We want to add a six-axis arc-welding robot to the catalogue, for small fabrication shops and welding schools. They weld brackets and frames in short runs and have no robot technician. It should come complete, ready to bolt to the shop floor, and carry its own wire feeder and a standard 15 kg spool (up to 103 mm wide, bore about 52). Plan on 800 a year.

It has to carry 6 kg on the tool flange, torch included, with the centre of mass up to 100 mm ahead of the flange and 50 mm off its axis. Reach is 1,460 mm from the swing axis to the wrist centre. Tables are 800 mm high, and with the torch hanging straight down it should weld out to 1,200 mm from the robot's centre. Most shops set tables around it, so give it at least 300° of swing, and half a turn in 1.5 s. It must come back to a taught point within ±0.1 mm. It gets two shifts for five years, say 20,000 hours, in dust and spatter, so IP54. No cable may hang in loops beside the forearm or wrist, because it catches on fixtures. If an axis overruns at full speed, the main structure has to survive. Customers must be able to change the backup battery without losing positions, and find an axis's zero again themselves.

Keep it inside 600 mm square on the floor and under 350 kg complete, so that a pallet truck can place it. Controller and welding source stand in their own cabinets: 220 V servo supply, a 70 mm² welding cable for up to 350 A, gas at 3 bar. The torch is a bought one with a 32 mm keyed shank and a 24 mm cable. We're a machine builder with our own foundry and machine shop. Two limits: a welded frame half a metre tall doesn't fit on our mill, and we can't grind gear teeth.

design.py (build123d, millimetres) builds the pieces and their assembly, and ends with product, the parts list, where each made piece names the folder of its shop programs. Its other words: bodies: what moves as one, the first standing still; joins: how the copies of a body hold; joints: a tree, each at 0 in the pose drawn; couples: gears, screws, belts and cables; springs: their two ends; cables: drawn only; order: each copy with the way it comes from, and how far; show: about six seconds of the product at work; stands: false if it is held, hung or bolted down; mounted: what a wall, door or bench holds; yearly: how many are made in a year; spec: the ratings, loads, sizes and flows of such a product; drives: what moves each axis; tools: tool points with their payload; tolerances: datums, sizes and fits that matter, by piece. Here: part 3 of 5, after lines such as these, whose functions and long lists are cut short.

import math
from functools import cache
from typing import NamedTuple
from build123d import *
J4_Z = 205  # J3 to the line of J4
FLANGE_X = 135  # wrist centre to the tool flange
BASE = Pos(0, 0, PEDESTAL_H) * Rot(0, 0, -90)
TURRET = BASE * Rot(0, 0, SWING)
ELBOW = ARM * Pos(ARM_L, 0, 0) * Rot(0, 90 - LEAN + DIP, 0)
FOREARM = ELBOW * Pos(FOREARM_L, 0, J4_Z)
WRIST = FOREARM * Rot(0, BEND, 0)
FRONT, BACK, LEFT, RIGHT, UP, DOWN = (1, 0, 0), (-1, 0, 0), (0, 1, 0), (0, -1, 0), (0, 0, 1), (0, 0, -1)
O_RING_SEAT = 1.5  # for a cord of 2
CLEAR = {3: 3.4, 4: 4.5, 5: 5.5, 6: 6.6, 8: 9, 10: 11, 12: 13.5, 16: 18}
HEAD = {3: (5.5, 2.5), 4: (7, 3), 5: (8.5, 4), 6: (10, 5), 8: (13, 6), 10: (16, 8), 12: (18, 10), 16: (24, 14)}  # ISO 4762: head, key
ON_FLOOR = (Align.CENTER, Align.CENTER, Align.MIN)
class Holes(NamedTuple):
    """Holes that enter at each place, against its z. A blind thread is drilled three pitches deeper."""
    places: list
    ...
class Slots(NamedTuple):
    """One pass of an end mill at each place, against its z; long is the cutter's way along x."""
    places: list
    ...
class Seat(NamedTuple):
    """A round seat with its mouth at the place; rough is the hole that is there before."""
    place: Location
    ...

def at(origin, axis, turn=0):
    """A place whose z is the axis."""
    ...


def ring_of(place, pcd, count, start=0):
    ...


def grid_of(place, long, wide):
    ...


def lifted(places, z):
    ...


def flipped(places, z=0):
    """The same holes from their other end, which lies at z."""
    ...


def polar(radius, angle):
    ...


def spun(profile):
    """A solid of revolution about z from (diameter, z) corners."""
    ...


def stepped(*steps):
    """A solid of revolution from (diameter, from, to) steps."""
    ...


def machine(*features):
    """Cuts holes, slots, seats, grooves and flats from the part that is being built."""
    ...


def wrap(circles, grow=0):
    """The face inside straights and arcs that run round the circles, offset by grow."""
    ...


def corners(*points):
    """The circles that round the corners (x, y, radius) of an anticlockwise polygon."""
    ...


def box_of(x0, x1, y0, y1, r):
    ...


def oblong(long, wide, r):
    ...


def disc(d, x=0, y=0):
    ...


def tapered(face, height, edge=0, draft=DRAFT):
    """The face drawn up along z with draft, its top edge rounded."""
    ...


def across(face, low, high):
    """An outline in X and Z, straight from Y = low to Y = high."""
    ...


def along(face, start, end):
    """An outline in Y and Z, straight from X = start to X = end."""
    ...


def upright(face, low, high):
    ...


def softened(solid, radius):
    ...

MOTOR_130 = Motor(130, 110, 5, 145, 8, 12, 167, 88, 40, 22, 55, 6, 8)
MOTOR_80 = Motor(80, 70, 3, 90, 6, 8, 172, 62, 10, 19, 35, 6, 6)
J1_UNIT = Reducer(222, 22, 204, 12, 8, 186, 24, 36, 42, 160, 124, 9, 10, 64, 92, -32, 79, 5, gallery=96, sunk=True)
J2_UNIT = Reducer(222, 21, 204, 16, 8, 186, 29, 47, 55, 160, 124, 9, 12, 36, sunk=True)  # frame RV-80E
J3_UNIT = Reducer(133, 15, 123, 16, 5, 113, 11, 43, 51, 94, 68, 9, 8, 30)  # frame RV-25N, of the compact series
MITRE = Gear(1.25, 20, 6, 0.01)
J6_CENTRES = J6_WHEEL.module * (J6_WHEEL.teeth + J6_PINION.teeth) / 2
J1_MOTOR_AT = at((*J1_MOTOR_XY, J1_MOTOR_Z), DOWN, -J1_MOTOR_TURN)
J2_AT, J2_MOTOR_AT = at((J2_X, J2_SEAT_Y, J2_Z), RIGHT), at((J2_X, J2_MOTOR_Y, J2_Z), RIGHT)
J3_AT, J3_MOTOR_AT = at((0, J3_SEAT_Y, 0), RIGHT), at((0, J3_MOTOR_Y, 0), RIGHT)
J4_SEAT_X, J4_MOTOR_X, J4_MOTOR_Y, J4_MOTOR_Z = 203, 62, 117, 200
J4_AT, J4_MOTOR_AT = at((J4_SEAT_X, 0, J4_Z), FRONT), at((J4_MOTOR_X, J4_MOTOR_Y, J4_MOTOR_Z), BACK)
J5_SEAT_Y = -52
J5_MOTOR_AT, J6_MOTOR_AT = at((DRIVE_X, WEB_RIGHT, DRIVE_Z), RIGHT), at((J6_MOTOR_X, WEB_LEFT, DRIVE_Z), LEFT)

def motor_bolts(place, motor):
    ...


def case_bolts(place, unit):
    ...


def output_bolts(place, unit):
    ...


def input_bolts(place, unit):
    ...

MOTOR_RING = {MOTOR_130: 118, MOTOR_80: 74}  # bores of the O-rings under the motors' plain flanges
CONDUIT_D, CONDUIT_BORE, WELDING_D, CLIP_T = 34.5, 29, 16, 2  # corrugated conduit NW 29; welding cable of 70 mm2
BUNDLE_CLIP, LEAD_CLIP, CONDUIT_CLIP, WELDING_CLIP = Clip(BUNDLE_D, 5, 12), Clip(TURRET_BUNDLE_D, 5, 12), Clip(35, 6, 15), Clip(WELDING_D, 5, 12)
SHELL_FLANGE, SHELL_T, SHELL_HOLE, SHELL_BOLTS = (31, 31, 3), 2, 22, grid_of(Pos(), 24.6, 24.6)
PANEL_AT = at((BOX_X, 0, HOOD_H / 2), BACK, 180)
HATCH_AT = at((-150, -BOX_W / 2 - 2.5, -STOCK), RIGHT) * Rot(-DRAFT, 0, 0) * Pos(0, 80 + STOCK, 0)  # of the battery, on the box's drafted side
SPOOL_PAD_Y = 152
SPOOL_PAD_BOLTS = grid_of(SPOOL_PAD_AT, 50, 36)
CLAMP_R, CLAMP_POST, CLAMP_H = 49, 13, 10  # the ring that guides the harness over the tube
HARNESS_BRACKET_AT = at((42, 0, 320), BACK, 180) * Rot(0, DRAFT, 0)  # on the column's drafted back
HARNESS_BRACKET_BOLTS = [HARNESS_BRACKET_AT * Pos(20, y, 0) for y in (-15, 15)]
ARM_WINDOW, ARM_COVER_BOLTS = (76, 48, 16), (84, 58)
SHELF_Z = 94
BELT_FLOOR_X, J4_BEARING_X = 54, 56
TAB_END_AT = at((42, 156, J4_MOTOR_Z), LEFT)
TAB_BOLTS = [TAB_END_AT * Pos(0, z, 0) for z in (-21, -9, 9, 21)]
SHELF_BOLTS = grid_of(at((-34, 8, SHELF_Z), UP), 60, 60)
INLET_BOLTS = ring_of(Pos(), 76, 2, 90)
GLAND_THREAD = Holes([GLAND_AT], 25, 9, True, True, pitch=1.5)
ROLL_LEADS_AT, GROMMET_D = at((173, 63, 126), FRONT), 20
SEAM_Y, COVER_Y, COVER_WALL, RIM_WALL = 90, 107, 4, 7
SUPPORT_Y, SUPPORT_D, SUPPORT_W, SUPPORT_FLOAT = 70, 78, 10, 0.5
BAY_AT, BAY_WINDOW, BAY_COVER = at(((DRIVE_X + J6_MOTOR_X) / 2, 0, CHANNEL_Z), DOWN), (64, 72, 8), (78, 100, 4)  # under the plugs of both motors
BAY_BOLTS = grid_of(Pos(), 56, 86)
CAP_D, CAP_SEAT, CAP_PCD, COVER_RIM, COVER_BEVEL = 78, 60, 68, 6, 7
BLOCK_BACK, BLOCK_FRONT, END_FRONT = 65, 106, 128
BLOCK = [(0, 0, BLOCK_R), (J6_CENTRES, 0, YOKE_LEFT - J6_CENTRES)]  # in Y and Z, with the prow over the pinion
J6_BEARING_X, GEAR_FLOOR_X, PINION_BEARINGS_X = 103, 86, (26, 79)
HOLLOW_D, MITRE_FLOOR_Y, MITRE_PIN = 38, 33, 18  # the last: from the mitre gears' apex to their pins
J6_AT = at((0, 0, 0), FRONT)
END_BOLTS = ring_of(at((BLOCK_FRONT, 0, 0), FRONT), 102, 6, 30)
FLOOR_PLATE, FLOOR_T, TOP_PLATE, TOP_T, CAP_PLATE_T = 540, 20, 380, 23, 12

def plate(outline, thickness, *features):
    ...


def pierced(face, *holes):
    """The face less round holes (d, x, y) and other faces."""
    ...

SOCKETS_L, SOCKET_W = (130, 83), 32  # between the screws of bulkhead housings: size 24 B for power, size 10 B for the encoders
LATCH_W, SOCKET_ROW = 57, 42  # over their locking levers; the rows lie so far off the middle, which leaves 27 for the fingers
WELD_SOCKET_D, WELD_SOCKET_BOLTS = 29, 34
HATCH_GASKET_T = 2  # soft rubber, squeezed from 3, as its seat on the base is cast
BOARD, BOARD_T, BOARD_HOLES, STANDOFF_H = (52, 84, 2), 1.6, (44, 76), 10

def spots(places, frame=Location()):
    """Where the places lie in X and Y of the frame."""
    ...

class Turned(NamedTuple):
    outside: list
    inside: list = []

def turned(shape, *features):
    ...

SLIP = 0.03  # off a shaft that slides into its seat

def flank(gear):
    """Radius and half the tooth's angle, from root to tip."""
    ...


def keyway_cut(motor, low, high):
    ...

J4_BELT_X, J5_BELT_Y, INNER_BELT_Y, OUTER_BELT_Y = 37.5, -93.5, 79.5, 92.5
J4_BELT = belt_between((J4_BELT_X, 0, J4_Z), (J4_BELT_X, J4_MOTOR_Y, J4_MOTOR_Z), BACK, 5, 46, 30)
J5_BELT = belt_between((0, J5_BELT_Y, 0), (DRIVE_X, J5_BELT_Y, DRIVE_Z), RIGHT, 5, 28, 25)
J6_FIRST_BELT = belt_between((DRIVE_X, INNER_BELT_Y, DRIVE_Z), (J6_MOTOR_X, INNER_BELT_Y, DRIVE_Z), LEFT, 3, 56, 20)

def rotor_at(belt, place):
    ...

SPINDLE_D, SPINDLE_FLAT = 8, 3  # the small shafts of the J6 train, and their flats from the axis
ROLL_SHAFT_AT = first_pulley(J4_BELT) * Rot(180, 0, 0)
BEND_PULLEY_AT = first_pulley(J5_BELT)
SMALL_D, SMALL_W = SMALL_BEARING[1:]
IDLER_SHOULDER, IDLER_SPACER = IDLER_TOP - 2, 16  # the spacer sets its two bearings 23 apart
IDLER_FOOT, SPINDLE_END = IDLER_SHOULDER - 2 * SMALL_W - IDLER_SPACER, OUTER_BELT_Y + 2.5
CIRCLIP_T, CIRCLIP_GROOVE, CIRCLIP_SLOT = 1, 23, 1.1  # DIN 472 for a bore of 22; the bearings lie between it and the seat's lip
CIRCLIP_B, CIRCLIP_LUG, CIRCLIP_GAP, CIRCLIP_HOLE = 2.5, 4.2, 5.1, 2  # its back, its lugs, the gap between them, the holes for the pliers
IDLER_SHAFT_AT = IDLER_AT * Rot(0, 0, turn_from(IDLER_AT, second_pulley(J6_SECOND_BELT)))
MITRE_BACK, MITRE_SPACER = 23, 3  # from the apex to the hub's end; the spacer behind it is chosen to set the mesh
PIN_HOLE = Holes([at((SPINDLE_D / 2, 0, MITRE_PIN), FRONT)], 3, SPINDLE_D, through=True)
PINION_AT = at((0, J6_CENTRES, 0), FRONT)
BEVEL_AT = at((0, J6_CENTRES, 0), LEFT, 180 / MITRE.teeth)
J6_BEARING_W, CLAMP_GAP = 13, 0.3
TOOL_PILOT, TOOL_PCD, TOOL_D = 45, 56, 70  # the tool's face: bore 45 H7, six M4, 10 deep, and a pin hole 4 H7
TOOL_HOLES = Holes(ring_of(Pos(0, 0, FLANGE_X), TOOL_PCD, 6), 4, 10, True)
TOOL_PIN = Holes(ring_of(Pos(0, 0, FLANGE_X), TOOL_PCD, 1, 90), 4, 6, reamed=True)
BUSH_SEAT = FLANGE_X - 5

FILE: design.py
CABLE_BUSH = Turned([(HOLLOW_D - 1.1, GEAR_FLOOR_X - 15), (HOLLOW_D - 0.1, GEAR_FLOOR_X - 14.5), (HOLLOW_D - 0.1, BUSH_SEAT), (TOOL_PILOT - 0.4, BUSH_SEAT), (TOOL_PILOT - 0.4, BUSH_SEAT + 0.9)],
                    [(HOLLOW_D - 3, GEAR_FLOOR_X - 15), (HOLLOW_D - 4, GEAR_FLOOR_X - 14), (HOLLOW_D - 4, BUSH_SEAT + 0.9)])  # keeps the torch cable off the steel


def make_cable_bush():
    return turned(CABLE_BUSH)


END_BACK = BLOCK_FRONT + CLAMP_GAP
END_T, END_SEAT = END_FRONT - END_BACK, J6_BEARING_X + J6_BEARING_W - END_BACK
END_COVER_AT = at((END_BACK, 0, 0), FRONT)
END_COVER_BORES = [Seat(at((0, 0, 0), DOWN), 90, END_SEAT, 0, 0.5),
                   Seat(at((0, 0, END_SEAT), DOWN), 85, END_T - 2 - END_SEAT, 0, 0.5),
                   Seat(at((0, 0, END_T - 2), DOWN), 72, 2, 0, 0),
                   Holes(flipped([END_COVER_AT.inverse() * p for p in lifted(END_BOLTS, CLAMP_GAP)]), CLEAR[4], END_T, through=True)]


def make_wrist_end_cover():
    return plate(wrap(BLOCK), END_T, *END_COVER_BORES)


# ---------------------------------------------------------------- covers, mounts and brackets
CAP_T = 2.5
WRIST_CAP = Turned([(CAP_SEAT - 1, -COVER_WALL), (CAP_SEAT - 0.2, -COVER_WALL + 0.8), (CAP_SEAT - 0.2, 0), (CAP_D, 0), (CAP_D, CAP_T - 1), (CAP_D - 2, CAP_T)])
CAP_HOLES = Holes(ring_of(Pos(0, 0, CAP_T), CAP_PCD, 3), CLEAR[3], CAP_T, through=True, cone=7.2)


def make_wrist_cap():  # bedded in sealant
    return turned(WRIST_CAP, CAP_HOLES)


# An insulating flange keeps the welding current out of the wrist: the screws and the pin of either side end short of the other side's metal.
# Two pins and a key in the torch's shank bring the wire's tip back to its place
MOUNT_D, MOUNT_FROM, MOUNT_END, MOUNT_PILOT, TORCH_SHANK = 78, FLANGE_X + 12, 165, 41, 32
INSULATOR = Turned([(TOOL_PILOT - 1, FLANGE_X - 4), (TOOL_PILOT - SLIP, FLANGE_X - 3.5), (TOOL_PILOT - SLIP, FLANGE_X), (MOUNT_D - 2, FLANGE_X), (MOUNT_D, FLANGE_X + 1), (MOUNT_D, MOUNT_FROM)],
                   [(HOLLOW_D, FLANGE_X - 4), (HOLLOW_D, MOUNT_FROM - 4), (MOUNT_PILOT, MOUNT_FROM - 4), (MOUNT_PILOT, MOUNT_FROM - 0.5), (MOUNT_PILOT + 1, MOUNT_FROM)])
KEY_TURN, KEY_W, KEY_REACH = 330, 5, TORCH_SHANK / 2 + 2.3
MOUNT_PIN = Holes(flipped(ring_of(Pos(0, 0, MOUNT_FROM), TOOL_PCD, 1, KEY_TURN)), 4, 6, reamed=True)
MOUNT_THREADS = Holes(flipped(ring_of(Pos(0, 0, MOUNT_FROM), TOOL_PCD, 3, 30)), 4, 11, True)
INSULATOR_FRONT = [Holes(lifted(TOOL_HOLES.places, MOUNT_FROM - FLANGE_X), CLEAR[4], MOUNT_FROM - FLANGE_X, through=True, sink=(10, 7.5)),
                   Holes(flipped(MOUNT_PIN.places), 3.97, 5.5, reamed=True)]
INSULATOR_BACK = [Holes(lifted(MOUNT_THREADS.places, MOUNT_FROM - FLANGE_X), CLEAR[4], MOUNT_FROM - FLANGE_X, through=True, sink=(10, 7.5)),
                  Holes(flipped(TOOL_PIN.places), 3.97, 5.5, reamed=True)]
TORCH_MOUNT = Turned([(MOUNT_PILOT - 1, MOUNT_FROM - 3.5), (MOUNT_PILOT - SLIP, MOUNT_FROM - 3), (MOUNT_PILOT - SLIP, MOUNT_FROM), (MOUNT_D, MOUNT_FROM), (MOUNT_D, MOUNT_END - 2), (MOUNT_D - 4, MOUNT_END)],
                     [(TORCH_SHANK, MOUNT_FROM - 3.5), (TORCH_SHANK, MOUNT_END - 0.5), (TORCH_SHANK + 1, MOUNT_END)])
MOUNT_HOLES = Holes(lifted(TOOL_HOLES.places, MOUNT_END - FLANGE_X), 8, MOUNT_END - MOUNT_FROM, through=True)  # the insulator's screws pass right through
MOUNT_CLAMPS = Holes([Rot(0, 0, KEY_TURN + turn) * at((MOUNT_D / 2, 0, 156), FRONT) for turn in (120, 240)], 6, MOUNT_D / 2 - 14, True, True)


def shank_key(width, reach, low, high):
    return upright(wrap(box_of(0, reach, -width / 2, width / 2, 0)), low, high).moved(Rot(0, 0, KEY_TURN))


def make_insulating_flange():
    return turned(INSULATOR, *INSULATOR_FRONT, *INSULATOR_BACK)


def make_torch_mount():
    with BuildPart() as mount:
        add(turned(TORCH_MOUNT, MOUNT_HOLES, MOUNT_CLAMPS, MOUNT_THREADS, MOUNT_PIN))
        add(shank_key(KEY_W, KEY_REACH, FLANGE_X, MOUNT_END), mode=Mode.SUBTRACT)
    return mount.part


THIN_T, ENTRY_D, ENTRY_X = 2, 40, 10  # the conduit's elbows have an M40 x 1.5 thread, and stand off centre to leave the cover's screws free


def arm_cover_outline():
    return pierced(oblong(ARM_COVER_BOLTS[0] + 14, ARM_COVER_BOLTS[1] + 14, 7), (ENTRY_D + 0.5, ENTRY_X, 0), *((CLEAR[5], x, y) for x, y in spots(grid_of(Pos(), *ARM_COVER_BOLTS))))


def make_arm_cover():  # bedded in sealant
    return plate(arm_cover_outline(), THIN_T)


def bay_cover_outline():
    return pierced(oblong(*BAY_COVER), *((CLEAR[4], x, y) for x, y in spots(BAY_BOLTS)))


def make_bay_cover():  # bedded in sealant
    return plate(bay_cover_outline(), THIN_T)


HARNESS_BRACKET, HARNESS_BRACKET_T = corners((4, -28, 6), (100, -28, 20), (118, -38, 6), (146, -38, 6), (146, 58, 6), (124, 58, 6), (124, 26, 10), (4, 26, 6)), 5
BRACKET_CLIPS = [Pos(135, -CONDUIT_CLIP.reach, HARNESS_BRACKET_T) * Rot(0, 0, -90), Pos(135, 33 + WELDING_CLIP.reach, HARNESS_BRACKET_T) * Rot(0, 0, 90)]
BRACKET_CLIP_THREADS = [Holes([place], clip.screw, HARNESS_BRACKET_T, True, True) for place, clip in zip(BRACKET_CLIPS, (CONDUIT_CLIP, WELDING_CLIP))]


def harness_bracket_outline():
    return pierced(wrap(HARNESS_BRACKET), *((CLEAR[6], x, y) for x, y in spots(HARNESS_BRACKET_BOLTS, HARNESS_BRACKET_AT)))


def make_harness_bracket():
    return plate(harness_bracket_outline(), HARNESS_BRACKET_T, *BRACKET_CLIP_THREADS)


def tab_plate_outline():
    return pierced(oblong(14, 66, 5), *((CLEAR[3], x, y) for x, y in spots(TAB_BOLTS, TAB_END_AT)))


def make_belt_case_plate():
    return plate(tab_plate_outline(), THIN_T)


FEEDER_PLATE, FEEDER_PLATE_T = box_of(-238, 8, -44, 62, 8), 15
FEEDER_Z = SHELF_Z + FEEDER_PLATE_T
FEEDER_FEET = grid_of(at((-150, -8, FEEDER_Z), DOWN), 100, 44)
FEEDER_PLATE_HOLES = Holes([Pos(x, y, FEEDER_PLATE_T) for x, y in spots(SHELF_BOLTS)], CLEAR[8], FEEDER_PLATE_T, through=True)
FEEDER_SLOTS = Slots([Pos(x, y, FEEDER_PLATE_T) for x, y in spots(FEEDER_FEET)], 6, 16, FEEDER_PLATE_T, CLEAR[6] - 6)  # the feeder slides, to set the torch cable's slack
FEEDER_CLIP = Holes([Pos(-20, -35, FEEDER_PLATE_T)], WELDING_CLIP.screw, FEEDER_PLATE_T, True, True)
FEEDER_EDGE_HOLE = Holes([at((-201, 62, FEEDER_PLATE_T / 2), LEFT)], 5, 10, True)


def make_feeder_plate():
    return plate(wrap(FEEDER_PLATE), FEEDER_PLATE_T, FEEDER_PLATE_HOLES, FEEDER_SLOTS, FEEDER_CLIP, FEEDER_EDGE_HOLE)


SPOOL_X, SPOOL_Z, BRACKET_TILT = -88, 503, 17
BRACKET_AT = at((SPOOL_X, SPOOL_PAD_Y, SPOOL_Z), LEFT, 180 - BRACKET_TILT)
BRACKET_T, BRACKET_BEND, BRACKET_TOP = 8, 12, 230
BRACKET_ROOT = BRACKET_TOP - BRACKET_T - BRACKET_BEND
BRACKET_LEG = [(47, BRACKET_ROOT, 0), (-48, 10, 60), (-78, -170, 60), (-38, -340, 10), (44, -316, 10), (18, -200, 80), (45, -10, 80), (141, BRACKET_ROOT, 0)]
BRACKET_LIP = [(141, 0, 0), (141, 22, 0), (166, 44, 10), (166, 86, 10), (66, 86, 10), (47, 22, 0), (47, 0, 0)]  # along the bend, and out from it
COUPLING_AT = at((138, BRACKET_TOP, 73), LEFT)
COUPLING_THREAD = Holes([COUPLING_AT], 12, BRACKET_T, True, True)
AXLE_BOLTS = ring_of(Pos(), 64, 3, 90)
GUARD_R, GUARD_T, GUARD_W, GUARD_FROM, GUARD_ARC = 165, 2, 110, 88, 246


def bracket_holes():
    return [*((CLEAR[8], x, y) for x, y in spots(SPOOL_PAD_BOLTS, BRACKET_AT)), *((CLEAR[6], x, y) for x, y in spots(AXLE_BOLTS))]


def make_spool_bracket():
    outer, left, right = BRACKET_T + BRACKET_BEND, BRACKET_LEG[0][0], BRACKET_LEG[-1][0]
    with BuildPart() as bracket:
        extrude(pierced(wrap(corners(*BRACKET_LEG)), *bracket_holes()), BRACKET_T, UP)
        with BuildSketch(Plane.YZ.offset(left)):
            with Locations((BRACKET_ROOT, outer)):
                Circle(outer)
                Circle(BRACKET_BEND, mode=Mode.SUBTRACT)
                Rectangle(outer, outer, align=(Align.MIN, Align.MAX), mode=Mode.INTERSECT)
        extrude(amount=right - left)
        add(across(wrap(corners(*BRACKET_LIP)).moved(Pos(0, outer)), BRACKET_TOP - BRACKET_T, BRACKET_TOP))
        machine(COUPLING_THREAD)
    return bracket.part


def guard_corners():
    """The rim, as three rounded corners between its ends, and the point that closes it round the axle."""
    r, start, step = GUARD_R + 4, GUARD_FROM - 1, (GUARD_ARC + 2) / 3
    rim = [(*polar(r / math.cos(math.radians(step / 2)), start + (k + 0.5) * step), r - 0.2) for k in range(3)]
    return [(*polar(r, start), 0), *rim, (*polar(r, start + 3 * step), 0), (*polar(70, GUARD_FROM + GUARD_ARC + 57), 0)]


def guard_holes():
    return [(CLEAR[6], x, y) for x, y in spots(AXLE_BOLTS)]


def make_guard_back():
    return plate(pierced(wrap(corners(*guard_corners())), *guard_holes()), GUARD_T)


def make_guard_band():
    with BuildPart() as band:
        with BuildSketch(Plane.XZ):
            with Locations((GUARD_R - GUARD_T, 0)):
                Rectangle(GUARD_T, GUARD_W, align=Align.MIN)
        revolve(axis=Axis.Z, revolution_arc=GUARD_ARC)
    return band.part


AXLE_AT = BRACKET_AT * Pos(0, 0, BRACKET_T + GUARD_T)
SPOOL_D, SPOOL_W, SPOOL_BORE, DRIVE_PIN_R = 280, 103, 52, 44.5  # width, bore (50.5 to 53) and drive hole of an ISO 544 wire spool
DRIVE_PIN_AT = Pos(*polar(DRIVE_PIN_R, 140))
# Spool and knob turn with a hub. Inside it a nut sets a spring, 60 N as drawn, on a keyed washer and a felt: about 10 N of drag on the wire
COLLAR_T, HUB_FLANGE, JOURNAL_D, JOURNAL_TOP, STEM_D, STEM_FLAT, AXLE_L = 10, 4, 25, 70, 12, 5, 113
FELT_Z, FELT_T, FELT_SQUEEZE, BRAKE_D, BRAKE_WASHER_T = JOURNAL_TOP + 1, 3, 0.7, 34, 2
SPRING_WIRE, SPRING_D, SPRING_COILS, SPRING_FREE, SPRING_FITTED = 1.8, 16.5, 4, 24, 17
BRAKE_WASHER_Z = FELT_Z + FELT_T - FELT_SQUEEZE
SPRING_Z = BRAKE_WASHER_Z + BRAKE_WASHER_T
STEM_THREAD = 85  # where it ends
SPOOL_AXLE = Turned([(76, 0), (76, COLLAR_T), (JOURNAL_D - 0.2, COLLAR_T), (JOURNAL_D - 0.2, JOURNAL_TOP - 1), (JOURNAL_D - 2.2, JOURNAL_TOP), (STEM_D, JOURNAL_TOP), (STEM_D, AXLE_L - 1), (STEM_D - 2, AXLE_L)])
AXLE_FLAT = Slots([Pos(STEM_FLAT + 5, 0, AXLE_L) * Rot(0, 0, 90)], 10, 24, AXLE_L - FELT_Z)
AXLE_THREADS = Holes(flipped(AXLE_BOLTS), 6, COLLAR_T, True, True)
SPOOL_AT = AXLE_AT * Pos(0, 0, COLLAR_T + HUB_FLANGE)


def make_spool_axle():
    return turned(SPOOL_AXLE, AXLE_FLAT, AXLE_THREADS)


def brake_washer_outline():
    return pierced(disc(BRAKE_D), (disc(STEM_D + 0.4) & wrap(box_of(-9, STEM_FLAT + 0.2, -9, 9, 0))).faces()[0])


def make_brake_washer():
    return plate(brake_washer_outline(), BRAKE_WASHER_T)


def make_brake_spring():
    return annulus(SPRING_D - 2 * SPRING_WIRE, SPRING_D, SPRING_FITTED)


# ---------------------------------------------------------------- bought: fasteners, bearings, seals
def hexagon(flats, low, high):
    return upright(Face(Wire.make_polygon([polar(flats / math.sqrt(3), 60 * k) for k in range(6)])), low, high)


@cache
def cap_screw(d, length):
    head, key = HEAD[d]
    with BuildPart() as screw:
        add(spun([(0, -length), (d - 0.8, -length), (d, -length + 0.4), (d, 0), (head, 0), (head, 0.9 * d), (head - 0.2 * d, d), (0, d)]))
        add(hexagon(key, 0.45 * d, d), mode=Mode.SUBTRACT)
    return screw.part


@cache
def set_screw(d, length):
    with BuildPart() as screw:
        add(spun([(0, -length), (0.75 * d, -length), (d, -length + d / 8), (d, 0), (0, 0)]))
        add(hexagon(d / 2, -d / 2, 0), mode=Mode.SUBTRACT)
    return screw.part


@cache
def countersunk_screw(d, length):
    with BuildPart() as screw:
        add(spun([(0, -length), (0.8 * d, -length), (d, 0.1 * d - length), (d, -0.62 * d), (2.24 * d, 0), (0, 0)]))
        add(hexagon({3: 2, 5: 3, 8: 5}[d], -0.4 * d, 0), mode=Mode.SUBTRACT)
    return screw.part


def end_washer(screw, outside, high):
    """Countersunk, so that the screw's head lies flush."""
    with BuildPart() as washer:
        Cylinder(outside / 2, high, align=ON_FLOOR)
        machine(Holes([Pos(0, 0, high)], CLEAR[screw], high, cone=2.24 * screw))
    return washer.part


def brake_nut():
    with BuildPart() as nut:
        add([hexagon(18, 0, 10.8), spun([(0, 10.8), (17, 10.8), (17, 13), (14.4, 14.4), (0, 14.4)])])
        Hole(STEM_D / 2)
    return nut.part


DOWEL_LEAD = {4: 0.63, 12: 2.5}  # ISO 8734


@cache
def dowel(d, length):
    """The end that goes in first lies on z = 0."""
    lead = DOWEL_LEAD[d]
    with BuildPart() as pin:
        with Locations((0, 0, lead)):
            Cylinder(d / 2, length - lead, align=ON_FLOOR)
        fillet(pin.edges().sort_by(Axis.Z)[-1], 0.08 * d)
        Cone(d / 2 - lead * math.tan(math.radians(15)), d / 2, lead, align=ON_FLOOR)
    return pin.part


def diamond_pin(d, length, shank):
    """Above its shank it bears on two lands only, which lie on y."""
    with BuildPart() as pin:
        add(dowel(d, length))
        rhomb = wrap(corners((0.38 * d, 0, 0), (0, 0.72 * d, 0), (-0.38 * d, 0, 0), (0, -0.72 * d, 0)))
        add(upright(pierced(disc(2 * d), rhomb), shank, length), mode=Mode.SUBTRACT)
    return pin.part


PIN_L = 16


def spring_pin():
    with BuildPart() as pin:
        add(spun([(1.8, -PIN_L), (2.4, -PIN_L), (3, 0.5 - PIN_L), (3, -0.5), (2.4, 0), (1.8, 0)]))
        with Locations((0, -1.5, -PIN_L / 2)):
            Box(0.35, 3, PIN_L, mode=Mode.SUBTRACT)
    return pin.part


def circlip():
    """Sprung into its groove; it thins toward its lugs."""
    outer = CIRCLIP_GROOVE / 2
    reach, aside = outer - CIRCLIP_LUG + CIRCLIP_HOLE, CIRCLIP_GAP / 2 + CIRCLIP_HOLE
    turn = math.asin(aside / reach)
    with BuildPart() as ring:
        with BuildSketch() as flat:
            Circle(outer + CIRCLIP_B)
            with Locations((0, -0.2 * CIRCLIP_B)):
                Circle(outer - 0.8 * CIRCLIP_B, mode=Mode.SUBTRACT)
            with Locations(Rot(0, 0, math.degrees(turn)) * Pos(-CIRCLIP_GAP / 4, -outer)):
                Rectangle(2 * CIRCLIP_HOLE + CIRCLIP_GAP / 2, 2 * CIRCLIP_LUG)
            mirror(about=Plane.YZ)
            Circle(outer, mode=Mode.INTERSECT)
            Rectangle(CIRCLIP_GAP, 2 * outer, align=(Align.CENTER, Align.MAX), mode=Mode.SUBTRACT)
            fillet(flat.vertices(), 0.2 * CIRCLIP_B)
            with Locations(*((side * aside, -reach * math.cos(turn)) for side in (-1, 1))):
                Circle(CIRCLIP_HOLE / 2, mode=Mode.SUBTRACT)
        extrude(amount=CIRCLIP_T)
    return ring.part


@cache
def annulus(bore, outside, high):
    with BuildPart() as ring:
        Cylinder(outside / 2, high, align=ON_FLOOR)
        Hole(bore / 2)
    return ring.part


@cache
def bearing_ring(bore, outside, width, inner):
    pitch, ridge, mid = (bore + outside) / 2, min(outside - bore, 2 * width) / 4, width / 2
    with BuildPart() as ring:
        if inner:
            land = pitch - ridge / 2
            add(spun([(bore, 0), (land, 0), (land, mid - ridge * 0.75), (pitch + ridge, mid), (land, mid + ridge * 0.75), (land, width), (bore, width)]))
        else:
            land = pitch + ridge / 2
            add(spun([(land, 0), (outside - 0.6, 0), (outside, 0.3), (outside, width - 0.3), (outside - 0.6, width), (land, width),
                      (land, mid + ridge / 4 + 0.03), (pitch + ridge + 0.06, mid), (land, mid - ridge / 4 - 0.03)]))
    return ring.part


@cache
def small_ring(bore, outside, width, inner):
    """Either ring of a small ball bearing."""
    race = bore + 0.32 * (outside - bore)
    return annulus(bore, race, width) if inner else annulus(race + 0.5, outside, width)


def shaft_seal(shaft, outside, width):
    room = outside - shaft
    shell = [(0.93, 0), (1, 0.1), (1, 0.9), (0.93, 1), (0.76, 1), (0.72, 0.95), (0.72, 0.28)]
    lip = [(0.3, 0.28), (0.25, 0.42), (0.3, 0.56), (0.36, 0.8), (0.3, 0.95), (0.23, 0.95), (0, 0.72), (0.205, 0.28), (0.22, 0)]
    with BuildPart() as seal:
        add(spun([*((shaft + a * room, b * width) for a, b in shell), *((shaft + 2 * a * width, b * width) for a, b in lip)]))
    return seal.part


@cache
def o_ring(bore):
    with BuildPart() as ring:
        Torus(bore / 2 + 1, 1)
    return ring.part


def carrier_ring(unit):
    return Pos(0, 0, unit.out_z + O_RING_SEAT - 1) * o_ring(unit.ring)


def motor_ring(motor):
    return Pos(0, 0, O_RING_SEAT - 1) * o_ring(MOTOR_RING[motor])


def taper_plug(d, length):
    with BuildPart() as plug:
        add(spun([(0, -length), (d - 1, -length), (d, 0.5 - length), (d, 0), (0, 0)]))
        add(hexagon(d / 2, -length / 2, 0), mode=Mode.SUBTRACT)
    return plug.part


def grommet(panel):
    """The panel's outer face lies on z = 0; the smaller lip is pushed through."""
    lip, bore = 2, GROMMET_D - 5
    with BuildPart() as ring:
        for d, z in ((GROMMET_D + 5, 0), (GROMMET_D + 2, -panel - lip)):
            add(stepped((d, z, z + lip)))
        fillet(ring.edges(), 0.4 * lip)
        with Locations((0, 0, -panel / 2)):
            Cylinder(GROMMET_D / 2, panel)
        Hole(bore / 2)
        fillet(ring.edges().filter_by(GeomType.CIRCLE).filter_by(lambda edge: abs(edge.radius - bore / 2) < 0.01), 0.2 * lip)
        add(stepped((bore + 1, -5, -3)))  # a web, with a hole for each of the two leads
        add([stepped((d, -6, -2)).moved(Pos(x, 0, 0)) for d, x in ((6, 3.5), (5, -3.5))], mode=Mode.SUBTRACT)
    return ring.part


def harness_ring(bore):
    with BuildPart() as clamp:
        add(stepped((11, 0, CLAMP_POST)))
        add(upright(wrap([(0, 0, 5.5), (-CLAMP_R, 0, 12)]), CLAMP_POST, CLAMP_POST + CLAMP_H))
        with Locations((-CLAMP_R, 0, CLAMP_POST)):
            Cylinder(bore / 2 + 6, CLAMP_H, align=ON_FLOOR)
            Hole(bore / 2)
        fillet(clamp.edges().filter_by(GeomType.CIRCLE).filter_by(lambda edge: abs(edge.radius - bore / 2) < 0.01), 0.45 * CLAMP_H)
        Hole(CLEAR[5] / 2)
    return clamp.part


@cache
def cable_clip(clip):
    with BuildPart() as band:
        add(upright(wrap([(-clip.reach, -clip.wide / 2, 0), (0, 0, clip.wide / 2), (-clip.reach, clip.wide / 2, 0)]), 0, CLIP_T))
        Hole(CLEAR[clip.screw] / 2)
        add(across(pierced(disc(2 * clip.r - 0.2, -clip.reach, clip.r), (clip.bore, -clip.reach, clip.r)), -clip.wide / 2, clip.wide / 2))
    return band.part


FITTING_D, ELBOW_FITTING_R, ELBOW_FITTING_H, FITTING_L, INLET_T, GLAND_H = 42, 28, 34, 24, 5, 28


def conduit_elbow():
    """Its thread lies on z, and the conduit leaves along x."""
    with BuildPart() as elbow:
        with BuildSketch(Plane.XY.offset(ELBOW_FITTING_H - ELBOW_FITTING_R)):
            Circle(CONDUIT_BORE / 2 + 4)
            Circle(CONDUIT_BORE / 2, mode=Mode.SUBTRACT)
        revolve(axis=Axis((ELBOW_FITTING_R, 0, ELBOW_FITTING_H - ELBOW_FITTING_R), LEFT), revolution_arc=90)
        add(stepped((ENTRY_D, -11, 0)).fuse(hexagon(46, 0, ELBOW_FITTING_H - ELBOW_FITTING_R)) - stepped((CONDUIT_BORE, -12, 10)))
        with Locations(at((ELBOW_FITTING_R, 0, ELBOW_FITTING_H), FRONT)):
            add(spun([(CONDUIT_BORE, 0), (FITTING_D, 0), (FITTING_D, FITTING_L), (CONDUIT_D + 0.5, FITTING_L), (CONDUIT_D + 0.5, 3), (CONDUIT_BORE, 3)]))
    return elbow.part


def conduit_nut():
    with BuildPart() as nut:
        add(hexagon(46, 0, 5))
        Hole(ENTRY_D / 2)
    return nut.part

def conduit_inlet():
    """Its flared tail lines the casting's hole."""
    ears = [(x, y, 7) for x, y in spots(INLET_BOLTS)]
    with BuildPart() as inlet:
        add([upright(wrap([ears[0], (0, 0, 31), ears[1], (0, 0, 31)]), 0, INLET_T), stepped((FITTING_D, -10, INLET_T + FITTING_L))])
        add(spun([(0, -10), (FITTING_D - 4, -10), (CONDUIT_BORE, 0), (CONDUIT_BORE, 8), (CONDUIT_D + 0.5, 8), (CONDUIT_D + 0.5, 40), (0, 40)]), mode=Mode.SUBTRACT)
        machine(Holes(lifted(INLET_BOLTS, INLET_T), CLEAR[5], INLET_T))
    return inlet.part


def cable_gland():
    with BuildPart() as gland:
        d = GLAND_THREAD.d
        add([hexagon(29, 0, 6), hexagon(29, 9, 21), spun([(0, -8), (d, -8), (d, 21), (28, 21), (26, GLAND_H - 3), (21, GLAND_H), (0, GLAND_H)])])
        Hole(8)
    return gland.part


SHELL_D, SHELL_INSERT, SHELL_L, SHELL_BACK, ROLL_PLUG_L = 25.4, 20, 11, 2, 42
ANGLED_MOUTH = at((18, 0, 20), FRONT)  # of the socket under the forearm


def socket_shell():
    """With its three bayonet pins and its keyway."""
    with BuildPart() as shell:
        add(stepped((SHELL_D, 0, SHELL_L)))
        add([stepped((2, -1, 1.3)).moved(Rot(0, 0, turn) * at((SHELL_D / 2, 0, SHELL_L - 3), FRONT)) for turn in (0, 120, 240)])
        add([stepped((SHELL_INSERT, 2, SHELL_L)), upright(wrap(box_of(0, SHELL_INSERT / 2 + 1.2, -1.5, 1.5, 0)), 2, SHELL_L)], mode=Mode.SUBTRACT)
    return shell.part


def roll_socket(angled=False):
    with BuildPart() as socket:
        add([upright(oblong(*SHELL_FLANGE), 0, SHELL_T), stepped((SHELL_HOLE - 0.4, -SHELL_BACK, 0))])
        if angled:
            high, out = ANGLED_MOUTH.position.Z, ANGLED_MOUTH.position.X
            add([across(wrap(box_of(-9, 9, 0, high + 9, 3)), -9, 9), along(disc(17, 0, high), 0, out - 2), along(disc(SHELL_D, 0, high), out - 2, out)])
        add(socket_shell().moved(ANGLED_MOUTH if angled else Pos(0, 0, SHELL_T)))
        machine(Holes(lifted(SHELL_BOLTS, SHELL_T), CLEAR[3], SHELL_T))
    return socket.part


def roll_plug():
    """The end of the socket's shell lies on z = 0; behind the coupling ring is a cable clamp."""
    with BuildPart() as plug:
        add(spun([(0, -8), (SHELL_INSERT - 0.1, -8), (SHELL_INSERT - 0.1, 0), (SHELL_D + 3, 0), (SHELL_D + 3, -6), (32, -6), (32, 12), (24, 14), (22, 32), (18, 34), (18, ROLL_PLUG_L), (0, ROLL_PLUG_L)]))
        add(upright(wrap(box_of(0, SHELL_INSERT / 2 + 1, -1.4, 1.4, 0)), -8, 0))  # its key
        add([upright(wrap(box_of(SHELL_D / 2 + 0.8, 15, -2, 2, 0)), -6, -4).moved(Rot(0, 0, turn)) for turn in (0, 120, 240)])  # the ring's ramps, behind the pins
    return plug.part


def ring_lug():
    with BuildPart() as lug:
        add(upright(wrap([(0, 0, 4.2), (-9, 0, 2)]), 0, 0.8))
        Hole(2.15)
        add(along(disc(4, 0, 2), -16, -8))
    return lug.part


def floor_anchor():
    with BuildPart() as anchor:
        add(stepped((16, -FLOOR_T, 0), (30, 0, 3), (16, 3, 48)))
        add(hexagon(24, 3, 17))
    return anchor.part


def standoff():
    with BuildPart() as post:
        add(hexagon(5.5, 0, STANDOFF_H))
        add(stepped((3, -6, 0)))
        add(stepped((3, STANDOFF_H - 6, STANDOFF_H)), mode=Mode.SUBTRACT)
    return post.part


def panel_socket(long):
    pivot, grip = (long / 2 - 22, 15), (long / 2 + 11, 24)
    cheek = wrap([(*pivot, 6), (*grip, 5), (pivot[0] + 12, 33, 4)])
    lever = [across(disc(6, *pivot), -LATCH_W / 2, -SOCKET_W / 2 - 1), across(disc(6, *pivot), SOCKET_W / 2 + 1, LATCH_W / 2), across(disc(8, *grip), -24, 24),
             across(cheek, -26, -23), across(cheek, 23, 26)]
    with BuildPart() as socket:
        add([upright(oblong(long + 10, SOCKET_W + 11, 4), 0, 4), upright(oblong(long - 10, SOCKET_W + 8, 5), 4, 28), upright(oblong(long - 19, SOCKET_W + 1, 3), -18, 0)])
        add(upright(oblong(long - 18, SOCKET_W, 3), 14, 28) - upright(oblong(long - 26, SOCKET_W - 8, 2), 0, 24), mode=Mode.SUBTRACT)
        with Locations((long / 2 - 9.5, 10, 14)):
            Box(8, 3, 14, align=ON_FLOOR)  # its key
        with PolarLocations(0, 2):
            add(lever)
        machine(Holes(grid_of(Pos(0, 0, 4), long, SOCKET_W), CLEAR[4], 4))
    return socket.part


def weld_socket():
    with BuildPart() as socket:
        add([upright(oblong(WELD_SOCKET_BOLTS + 10, WELD_SOCKET_BOLTS + 10, 4), 0, 4), stepped((WELD_SOCKET_D, -24, 0), (34, 0, 22))])
        machine(Holes(grid_of(Pos(0, 0, 4), WELD_SOCKET_BOLTS, WELD_SOCKET_BOLTS), CLEAR[4], 4), Holes([Pos(0, 0, 22)], 13, 24))
    return socket.part


def gas_inlet():
    with BuildPart() as fitting:
        add([stepped((8, -20, -6), (10, -6, 0), (12, 0, 22)), hexagon(14, 0, 7)])
        Hole(2)
    return fitting.part


# ---------------------------------------------------------------- bought: motors and reducers
def rotor_steps(motor, play=0):
    return [(motor.shaft + play, -motor.length + 12 - play, -0.7 * motor.length - play), (0.45 * motor.side + 20 * play, -0.7 * motor.length - play, -0.15 * motor.length + play),
            (motor.shaft + 3 + play, -0.15 * motor.length + play, motor.shoulder)]


SMALL_PLUG, PLUG_NOSES = (24, 13, 6.5), (12, 8)  # long, wide, high; the keyed noses of the power plug and of the encoder plug


def plug_seats(motor):
    """The two sockets on the side of a smaller motor: z looks out, and the lead leaves along x."""
    return [Plane((x, motor.side / 2, 28 - motor.length), x_dir=UP if motor is MOTOR_80 else DOWN, z_dir=LEFT).location for x in (-7, 7)]


def plug_screws(*seats):
    return Holes([p for seat in seats for p in ring_of(seat, 18, 2)], 2, 4.5, True)


def plug_nose(long, grow=0):
    """One corner is cut off, so that it goes in one way only."""
    return wrap(corners((-long / 2, -3.4, 0), (long / 2, -3.4, 0), (long / 2, 1, 0), (long / 2 - 2.4, 3.4, 0), (-long / 2, 3.4, 0)), grow)


def small_plug(nose):
    """With its two captive screws."""
    with BuildPart() as plug:
        add([upright(oblong(*SMALL_PLUG[:2], 2), 0, SMALL_PLUG[2]), upright(plug_nose(nose), -2.9, 0)])
        with Locations(*plug_screws(Pos()).places):
            add(stepped((2, -3.5, 0)))
            add(hexagon(1.5, SMALL_PLUG[2] - 1.5, SMALL_PLUG[2]), mode=Mode.SUBTRACT)
    return plug.part


def motor_leads(motor):
    """Where the power and brake lead and the encoder lead leave their plugs; z is their way."""
    if motor is MOTOR_130:
        return [at((-52, 165, -90), BACK), at((-26, 76, -152), BACK)]
    return [seat * at((SMALL_PLUG[0] / 2, 0, SMALL_PLUG[2] / 2), FRONT) for seat in plug_seats(motor)]


@cache
def motor_case(motor):
    side, half, relief = motor.side, motor.side / 2, HEAD[motor.bolt][0] / 2 + 0.8
    square = oblong(side, side, 0) & disc(motor.pcd + 3.2 * motor.bolt)
    notches = [wrap([(motor.pcd / 2, 0, relief), (side, 0, side / 2.2)]).moved(Rot(0, 0, 45 + 90 * k)) for k in range(4)]
    body = pierced(oblong(side, side, 0), *notches)
    with BuildPart() as case:
        add([upright(square.faces()[0], -motor.flange, 0), upright(body, -motor.length, -motor.flange), stepped((motor.pilot, 0, motor.pilot_h))])
        add(spun([(0, -motor.length), (motor.cap + 2, -motor.length), (motor.cap, 3 - motor.length - motor.cap_h), (motor.cap - 6, -motor.length - motor.cap_h), (0, -motor.length - motor.cap_h)]))
        joint = 0.78 * motor.length  # between stator and brake
        add(upright(oblong(side + 2, side + 2, 0), -joint - 1, -joint) - upright(oblong(side - 1.5, side - 1.5, 0), -joint - 2, 0), mode=Mode.SUBTRACT)
        if side >= 80:
            with Locations((0, 0, -joint + 6)):
                with Locations(*((x, y * side / 14) for x in (-half, half) for y in range(-3, 4))):
                    Box(side / 32, side / 32, joint - motor.flange - 14, align=ON_FLOOR, mode=Mode.SUBTRACT)  # cooling ribs
        if motor is MOTOR_130:
            with Locations(at((0, half, -90), LEFT)):
                add([tapered(oblong(56, 56, 5), 32, draft=12), stepped((PLUG_THREAD.d, 30, 48))])
            with Locations(at((0, half, -152), LEFT)):
                add([upright(oblong(24, 22, 3), 0, 4), stepped((17, 4, 20))])
            with Locations(motor_leads(motor)[1]):
                add(stepped((13, -26, 0)))
            with Locations((0, 0, -motor.length)):
                add(upright(oblong(96, 96, 0) & disc(118), -12, 0))  # the foot of the encoder's cap, and its screws
                with PolarLocations(52, 4, 45):
                    add(stepped((7, -16, -12)))
        else:
            add([upright(plug_nose(nose, 0.1), -3, 0).moved(seat) for seat, nose in zip(plug_seats(motor), PLUG_NOSES)], mode=Mode.SUBTRACT)
            machine(plug_screws(*plug_seats(motor)))
        add(stepped(*rotor_steps(motor, 0.1)), mode=Mode.SUBTRACT)
        machine(Holes(motor_bolts(Pos(), motor), CLEAR[motor.bolt], motor.flange))
    return case.part


PLUG_THREAD = Holes([at((0, 105, -90), RIGHT)], 35, 8, True, True, pitch=1.5)


def motor_plug():
    with BuildPart() as plug:
        with Locations(PLUG_THREAD.places[0] * Rot(180, 0, 0)):
            add(stepped((40, 0, 22), (33, 22, 30), (37, 30, 42), (30, 42, 60)))
        machine(PLUG_THREAD)
        with Locations(at((0, 149, -90), LEFT)):
            add(softened(stepped((32, 0, 32)), 6))
        with Locations(motor_leads(MOTOR_130)[0]):
            add(stepped((26, -52, -24), (29, -24, -8), (20, -8, 0)))
    return plug.part


def shaft_thread(motor):
    return Holes([Pos(0, 0, motor.shaft_l)], motor.end_screw, 2.7 * motor.end_screw, True)


@cache
def motor_rotor(motor):
    with BuildPart() as rotor:
        add(stepped(*rotor_steps(motor), (motor.shaft - 0.01, motor.shoulder, motor.shaft_l)))
        add(upright(wrap(box_of(0, motor.shaft / 2 + 0.4 * motor.key, 0.01 - motor.key / 2, motor.key / 2 - 0.01, 0)), motor.pilot_h + 3, motor.shaft_l - 2))
        machine(shaft_thread(motor))
    return rotor.part


def carrier_profile(unit, play=0):
    """The carrier between its two rows of balls."""
    rows = [corner for z in (8 - unit.depth, unit.top - 10) for corner in ((unit.out_d + play, z - 3), (unit.out_d + 6 + play, z), (unit.out_d + play, z + 3))]
    return [(0, 1 - unit.depth - 20 * play), (unit.out_d + play, 1 - unit.depth - 20 * play), *rows, (unit.out_d + play, unit.out_z - 0.5), (unit.out_d - 1, unit.out_z), (0, unit.out_z)]


def carrier_threads(unit):
    return Holes(output_bolts(Pos(), unit), unit.out_bolt, 1.5 * unit.out_bolt + 3, True)


def input_threads(unit):
    return Holes(input_bolts(Pos(), unit), unit.in_bolt, 11 if unit is J1_UNIT else -unit.in_z - unit.depth - 1, True, True)


def cycloid_case(unit):
    body, sunk = unit.body - 0.02, unit.bolt + 0.5
    with BuildPart() as case:
        add(spun([(0, -unit.depth), (body - 2, -unit.depth), (body, 1 - unit.depth), (body, -8.35), (unit.body - 3, -8.35), (unit.body - 3, -5.65), (body, -5.65), (body, 0),
                  (unit.od, 0), (unit.od, unit.flange), (body, unit.flange), (body, unit.top), (0, unit.top)]))
        add(spun(carrier_profile(unit, 0.1)), mode=Mode.SUBTRACT)
        machine(Holes(lifted(case_bolts(Pos(), unit), unit.flange), CLEAR[unit.bolt], unit.flange, sink=(HEAD[unit.bolt][0] + 1, sunk) if unit.sunk else ()))
    return case.part


def cycloid_carrier(unit):
    with BuildPart() as carrier:
        add(spun(carrier_profile(unit)))
        Hole(unit.bore / 2)
        if unit.in_d:
            add(spun([(0, -unit.depth), (unit.in_d + 0.1, -unit.depth), (unit.in_d + 0.1, -15), (unit.in_d + 6.1, -12), (unit.in_d + 0.1, -9), (unit.in_d + 0.1, -3.9), (0, -3.9)]), mode=Mode.SUBTRACT)
        machine(carrier_threads(unit))
    return carrier.part


def cycloid_sleeve(unit):
    with BuildPart() as sleeve:
        add(spun([(unit.bore, unit.in_z), (unit.in_d, unit.in_z), (unit.in_d, -15), (unit.in_d + 6, -12), (unit.in_d, -9), (unit.in_d, -4), (unit.bore, -4)]))
        machine(input_threads(unit))
    return sleeve.part


INPUT_TIP = {J2_UNIT: 37, J3_UNIT: 27}  # the input gear reaches this far past the motor's shaft


def input_gear(unit, motor):
    with BuildPart() as gear:
        add(stepped((unit.bore - 2, motor.shoulder, motor.shaft_l + 6), (unit.bore - 10, motor.shaft_l + 6, motor.shaft_l + INPUT_TIP[unit])))
        add([stepped((motor.shaft, 0, motor.shaft_l + 1), (CLEAR[motor.end_screw], motor.shaft_l + 1, 100)), keyway_cut(motor, 0, motor.shaft_l + 1)], mode=Mode.SUBTRACT)
    return gear.part


def wave_housing(unit):
    body = unit.body - 0.02
    with BuildPart() as case:
        add(spun([(0, -unit.depth), (body - 1.6, -unit.depth), (body, 0.8 - unit.depth), (body, 0), (unit.od, 0), (unit.od, unit.flange), (body, unit.flange),
                  (body, unit.top - 0.8), (body - 1.6, unit.top), (0, unit.top)]))
        add(spun([(0, -60), (unit.bore + 5.1, -60), (unit.bore + 5.1, 2), (unit.out_d + 0.1, 2), (unit.out_d + 0.1, 8), (unit.out_d + 4.1, 10), (unit.out_d + 0.1, 12),
                  (unit.out_d + 0.1, 60), (0, 60)]), mode=Mode.SUBTRACT)
        machine(Holes(lifted(case_bolts(Pos(), unit), unit.flange), CLEAR[unit.bolt], unit.flange))
    return case.part


def wave_output(unit):
    bore = unit.bore + 5.1
    with BuildPart() as output:
        add(spun([(bore, 2.1), (unit.out_d - 0.02, 2.1), (unit.out_d - 0.02, 8), (unit.out_d + 4, 10), (unit.out_d - 0.02, 12), (unit.out_d - 0.02, unit.out_z - 0.5), (unit.out_d - 1, unit.out_z),
                  (unit.bore, unit.out_z), (unit.bore, unit.out_z - 2), (bore, unit.out_z - 2)]))
        machine(carrier_threads(unit))
    return output.part


def wave_input(unit):
    with BuildPart() as shaft:
        add(stepped((unit.in_d, unit.in_z, -unit.depth - 0.1), (unit.bore + 5, -unit.depth - 0.1, unit.out_z - 2.1)))
        Hole(unit.bore / 2)
        machine(input_threads(unit))
    return shaft.part


def mitre_gear():
    """Its apex is the origin; one tooth lies on x."""
    cone, s = MITRE.module * MITRE.teeth / math.sqrt(2), math.sqrt(0.5)
    small = 1 - MITRE.width / cone
    virtual = MITRE._replace(teeth=MITRE.teeth * math.sqrt(2))
    side = [polar(r, a) for r, a in flank(virtual)]
    section = [(x, -y) for x, y in side] + side[::-1]
    heel = [Vector(x * s, y, (2 * cone - x) * s) for x, y in [(side[0][0] - 0.6, -side[0][1]), *section, (side[0][0] - 0.6, side[0][1])]]
    tooth = Solid.make_loft([Wire.make_polygon([p * k for p in heel]) for k in (1, small)], True)
    root, rise = 2 * (cone - 1.25 * MITRE.module) * s, (cone + 1.25 * MITRE.module) * s
    with BuildPart() as gear:
        add(spun([(0, rise * small + 0.6), (root * small - 1.4, rise * small + 0.6), (root * small - 0.2, rise * small), (root + 0.1, rise + 0.05), (PIN_L, rise + (root - PIN_L) / 2 + 0.05), (PIN_L, MITRE_BACK - 1),
                  (11, MITRE_BACK - 1), (11, MITRE_BACK), (0, MITRE_BACK)]))
        with PolarLocations(0, MITRE.teeth):
            add(tooth)
        Hole(SPINDLE_D / 2)
        machine(PIN_HOLE._replace(places=lifted(PIN_HOLE.places, 7), depth=22))  # the hub is drilled to match its shaft
    return gear.part


# ---------------------------------------------------------------- bought: welding equipment
FEEDER_X, FEEDER_BACK, FEEDER_FRONT, FEEDER_TOP = -170, -246, -96, 238
FEEDER_OUT_X, FEEDER_IN_X = -44, -375
FEEDER_THREADS = Holes(FEEDER_FEET, 6, 11, True)
DRIVE_ROLLS = Holes([at((x, -10, J4_Z - 20), LEFT) for x in (-136, -202)], 8, 14, through=True)
PRESSURE_ROLLS = Holes([p * Pos(0, -31, 0) for p in DRIVE_ROLLS.places], 5, 14, through=True)
FEEDER_KNOBS = Holes([Pos(x, -8, FEEDER_TOP) for x in (-109, -233)], 6, 7, True, True)
FEEDER_OUTLET = Holes([at((FEEDER_FRONT, 0, J4_Z), FRONT)], 10, 7, True, True)
FEEDER_INLET = Holes([at((FEEDER_BACK, 0, J4_Z), BACK)], 10, 7, True, True)
FEEDER_MOTOR_HOLES = Holes([at((FEEDER_X + 1, -10, z), LEFT) for z in (168, 222)], CLEAR[5], 14, through=True)
FEEDER_MOTOR_THREADS = Holes(lifted(FEEDER_MOTOR_HOLES.places, -14), 5, 8, True)
ROLL_AXLES = [rolls._replace(places=flipped(rolls.places, -rolls.depth), sink=(rolls.d + 4.2, 3)) for rolls in (DRIVE_ROLLS, PRESSURE_ROLLS)]
FEEDER_HOLES = [FEEDER_MOTOR_HOLES, FEEDER_THREADS, *ROLL_AXLES, FEEDER_KNOBS, FEEDER_OUTLET, FEEDER_INLET]


def feeder_frame():
    outline = corners((FEEDER_BACK, 136, 24), (FEEDER_FRONT, 136, 24), (FEEDER_FRONT, FEEDER_TOP, 9), (FEEDER_BACK, FEEDER_TOP, 9))
    with BuildPart() as frame:
        add(across(wrap(outline), -24, 8))
        add(across(wrap(outline, -7), -10, 8), mode=Mode.SUBTRACT)
        add(upright(wrap(box_of(-212, -88, -38, 22, 6)), FEEDER_Z, FEEDER_Z + 16))
        add(across(wrap(box_of(-204, -110, FEEDER_Z + 10, 140, 0)), -24, 4))
        for x, roll in zip((-165, -222), PRESSURE_ROLLS.places):
            cheek = wrap([(x + 3, 238, 3), (x + 3, 226, 3), (roll.position.X, roll.position.Z, 7), (x + 42, 226, 3), (x + 42, 238, 3)])
            add([across(wrap(box_of(x, x + 45, 229, 241, 3)), -12, 16), across(pierced(cheek, (5, roll.position.X, roll.position.Z)), 13.5, 16)])  # pressure arms
        add([along(disc(24, 0, J4_Z), x, x + 7) for x in (FEEDER_BACK, FEEDER_FRONT - 7)])  # bosses of inlet and outlet
        for x in (-124, -214):
            add(across(disc(18, x, 154), -10, 4) - across(disc(10, x, 154), 2, 4) - hexagon(5, -4, 0).moved(at((x, 2, 154), LEFT)))  # sunk screws
        add([along(disc(9, 0, J4_Z), -178, -160), across(wrap(box_of(-173, -165, 198, 212, 0)), -10, 0)])  # wire guide
        machine(*FEEDER_HOLES)
    return frame.part


def feeder_motor():
    with BuildPart() as motor:
        with Locations(at((FEEDER_X + 4, -24, J4_Z - 3), RIGHT)):
            add(spun([(0, 0), (84, 0), (84, 12), (140, 14), (146, 18), (146, 32), (136, 42), (60, 50), (0, 50)]))
        machine(FEEDER_MOTOR_THREADS)
    return motor.part


def drive_roll():
    with BuildPart() as roll:
        add(stepped((12, -13.5, -11), (8, -11, 0), (38, 0, 17), (22, 17, 22), (34, 22, 35)))
        add(stepped((14, 33.5, 35)), mode=Mode.SUBTRACT)
    return roll.part


def pressure_roll():
    with BuildPart() as roll:
        add(stepped((9, -13.5, -11), (5, -11, 0), (22, 0, 18), (10, 18, 23)))
    return roll.part


def feeder_knob():
    with BuildPart() as knob:
        add(spun([(0, -6), (6, -6), (6, 0), (13, 0), (15, 10), (21, 14), (23, 44), (20, 46), (0, 46)]))
    return knob.part


def feeder_socket():
    with BuildPart() as socket:
        add(stepped((10, -7, 0), (26, 0, 10), (32, 10, 34), (28, 34, FEEDER_OUT_X - FEEDER_FRONT)))
        with Locations(at((0, 12, 24), LEFT)):
            add([hexagon(14, 0, 14), stepped((8, 14, 26))])  # welding stud
    return socket.part


def feeder_inlet():
    with BuildPart() as inlet:
        long = FEEDER_BACK - FEEDER_IN_X
        add(spun([(0, -7), (10, -7), (10, 0), (14, 0), (14, 10), (23, 12), (23, 60), (12, 62), (12, 68), (17, 70), (16, 112), (10, long), (0, long)]))
    return inlet.part


SENSOR_END, BODY_END, NECK_START, NECK_STRAIGHT, NECK_R, NECK_BEND, NECK_OUT, NOZZLE_L = 230, 362, 390, 12, 120, 30, 42, 58
NECK_END = Pos(NECK_START + NECK_STRAIGHT, 0, -NECK_R) * Rot(0, NECK_BEND, 0) * Pos(NECK_OUT, 0, NECK_R)


SWIVEL_X, SHANK_X = FLANGE_X - 5, FLANGE_X + 5


def swivel_stem(play=0):
    return spun([(0, SHANK_X - 1), (20 + play, SHANK_X - 1), (20 + play, 150), (23 + play, 152), (20 + play, 154), (20 + play, 175 + play), (0, 175 + play)])


def cable_swivel():
    """The torch's rotary joint for current, gas, wire and the sensor's pair: the cable ends in it, and isn't twisted by J4 or J6"""
    with BuildPart() as swivel:
        add([stepped((28, SWIVEL_X, SHANK_X - 0.1)), swivel_stem()])
    return swivel.part


def shock_sensor():
    with BuildPart() as sensor:
        add(stepped((TORCH_SHANK - 0.05, SHANK_X, MOUNT_END), (42, MOUNT_END, 204), (47, 204, 212), (44, 212, 215), (50, 215, SENSOR_END)))
        add(shank_key(KEY_W - 0.02, KEY_REACH - 0.2, MOUNT_FROM - 2, MOUNT_END - 2))
        with Locations((0, 0, MOUNT_END + 4)):
            with PolarLocations(21, 6):
                Box(3, 4, 32, align=ON_FLOOR, mode=Mode.SUBTRACT)
        add(swivel_stem(0.1), mode=Mode.SUBTRACT)
    return sensor.part


def torch_body():
    with BuildPart() as body:
        add(spun([(0, SENSOR_END), (44, SENSOR_END), (44, 262), (36, 264), (36, 290), (39, 292), (39, 330), (30, 336), (30, BODY_END), (36, BODY_END + 2), (36, NECK_START - 4), (28, NECK_START), (0, NECK_START)]))
        with Locations(at((22, 0, 247), FRONT, 0)):
            add(stepped((10, -2, 3)))
            add(hexagon(5, 0, 3), mode=Mode.SUBTRACT)
    return body.part


def torch_neck():
    with BuildPart() as neck:
        with BuildLine():
            start = Line((NECK_START, 0, 0), (NECK_START + NECK_STRAIGHT, 0, 0))
            bend = TangentArc(start @ 1, (NECK_END * Pos(-NECK_OUT, 0, 0)).position, tangent=FRONT)
            Line(bend @ 1, NECK_END.position)
        with BuildSketch(Plane.YZ.offset(NECK_START)):
            Circle(9)
        sweep()
    return neck.part


def torch_nozzle():
    with BuildPart() as nozzle:
        with Locations(NECK_END * at((0, 0, 0), FRONT)):
            add(spun([(0, 0), (21, 0), (21, NOZZLE_L - 22), (16, NOZZLE_L), (13, NOZZLE_L), (17, NOZZLE_L - 24), (7, NOZZLE_L - 24), (6, NOZZLE_L), (1.2, NOZZLE_L),
                      (1.2, NOZZLE_L + 15), (0, NOZZLE_L + 15)]))  # with the contact tip and the wire
    return nozzle.part


SPOOL_RIBS, SPOOL_CORE, SPOOL_CHEEK, SPOOL_WEB = 36, 160, 9, 69
KNOB_THREAD = Holes([Pos(0, 0, SPOOL_W - 4)], 40, 16, True, True, pitch=3)


def spool_reel():
    with BuildPart() as reel:
        add(stepped((SPOOL_D, 0, SPOOL_CHEEK), (SPOOL_CORE, SPOOL_CHEEK, SPOOL_W - SPOOL_CHEEK), (SPOOL_D, SPOOL_W - SPOOL_CHEEK, SPOOL_W)))
        add([spun([(SPOOL_BORE + 10, low), (SPOOL_CORE - 14, low), (SPOOL_CORE - 14, high), (SPOOL_BORE + 10, high)]) for low, high in ((0, SPOOL_WEB), (SPOOL_WEB + 5, SPOOL_W))], mode=Mode.SUBTRACT)
        with Locations(DRIVE_PIN_AT):
            Cylinder(9, SPOOL_W, align=ON_FLOOR)
            Hole(5.25)
        Hole(SPOOL_BORE / 2)
        bay = wrap(corners(*((*polar(r, way * (180 / SPOOL_RIBS - math.degrees(1.5 / r))), 0) for r, way in ((83, -1), (137, -1), (137, 1), (83, 1)))))
        with Locations((0, 0, 0), (0, 0, SPOOL_W - 6)):
            with PolarLocations(0, SPOOL_RIBS):
                add(upright(bay, 0, 6), mode=Mode.SUBTRACT)
    return reel.part


def spool_hub():
    """The spool's back lies at z = 0."""
    end, shoulder = KNOB_THREAD.places[0].position.Z, FELT_Z - COLLAR_T - HUB_FLANGE
    with BuildPart() as hub:
        add(spun([(JOURNAL_D, -HUB_FLANGE), (110, -HUB_FLANGE), (110, 0), (50.2, 0), (50.2, end - 3), (47, end), (BRAKE_D + 2, end), (BRAKE_D + 2, shoulder), (JOURNAL_D, shoulder)]))
        add(spun([(0, 0), (9.5, 0), (9.5, 14), (7, 16), (0, 16)]).moved(DRIVE_PIN_AT))
        machine(KNOB_THREAD)
    return hub.part


def star_knob():
    with BuildPart() as knob:
        add(stepped((KNOB_THREAD.d, -16, 0), (64, 0, 4), (40, 4, 15)))
        with BuildSketch(Plane.XY.offset(4)):
            Circle(41)
            with PolarLocations(46, 8):
                Circle(14, mode=Mode.SUBTRACT)
        extrude(amount=9)
        add(stepped((30, -16, 6)), mode=Mode.SUBTRACT)
    return knob.part


COUPLING_L = 95


def conduit_coupling():
    with BuildPart() as coupling:
        add([spun([(0, -26), (6, -26), (9, -12), (12, -12), (12, 0), (20, 0), (20, 40), (17, 42), (15, 80), (10, COUPLING_L), (0, COUPLING_L)]), hexagon(22, 0, 9)])
        Hole(1)
    return coupling.part


# ---------------------------------------------------------------- where the bought parts sit
def seen(frame, places, lift=0):
    return [frame * place for place in lifted(places, lift)]


SWING_MOTOR_AT = TURRET * J1_MOTOR_AT * Rot(0, 0, -90)  # its plugs look away from the arm
SWING_PLUG_AT = SWING_MOTOR_AT * Pos(0, 0, -180) * Rot(0, 180, 0)
SWING_ROTOR_AT = TURRET * J1_MOTOR_AT
SHOULDER_MOTOR_AT, ELBOW_MOTOR_AT, ROLL_MOTOR_AT = TURRET * J2_MOTOR_AT, ELBOW * J3_MOTOR_AT * Rot(0, 0, -90), ELBOW * J4_MOTOR_AT
BEND_MOTOR_AT, TWIST_MOTOR_AT = FOREARM * J5_MOTOR_AT * Rot(0, 0, 90), FOREARM * J6_MOTOR_AT * Rot(0, 0, -90)  # their plugs face each other
ROLL_ROTOR_AT = ELBOW * rotor_at(J4_BELT, J4_MOTOR_AT)
BEND_ROTOR_AT, TWIST_ROTOR_AT = FOREARM * rotor_at(J5_BELT, J5_MOTOR_AT), FOREARM * rotor_at(J6_FIRST_BELT, J6_MOTOR_AT)
ROLL_INPUT_AT = ELBOW * ROLL_SHAFT_AT * Pos(0, 0, J4_SEAT_X - J4_BELT_X)
BEND_INPUT_AT = FOREARM * BEND_PULLEY_AT * Rot(180, 0, 0) * Pos(0, 0, J5_SEAT_Y - J5_BELT_Y)
PANEL_IN_PLACE, IDLER_IN_PLACE, BEVEL_IN_PLACE, TOOL_AT = BASE * PANEL_AT, FOREARM * IDLER_SHAFT_AT, WRIST * BEVEL_AT, WRIST * J6_AT
ROLL_BEARING_AT = ELBOW * at((J4_BEARING_X, 0, J4_Z), FRONT)
SUPPORT_AT = FOREARM * at((0, SUPPORT_Y, 0), LEFT)
HATCH_IN_PLACE, WRIST_PULLEY_AT = BASE * HATCH_AT * Pos(0, 0, HATCH_GASKET_T), BEVEL_IN_PLACE * Pos(0, 0, OUTER_BELT_Y - J6_CENTRES)
SMALL_BEARINGS_AT = [*(IDLER_IN_PLACE * Pos(0, 0, z) for z in (IDLER_FOOT, IDLER_SHOULDER - SMALL_W)),
                     *(WRIST * place * Pos(0, 0, MITRE_BACK + MITRE_SPACER) for place in (BEVEL_AT, PINION_AT))]
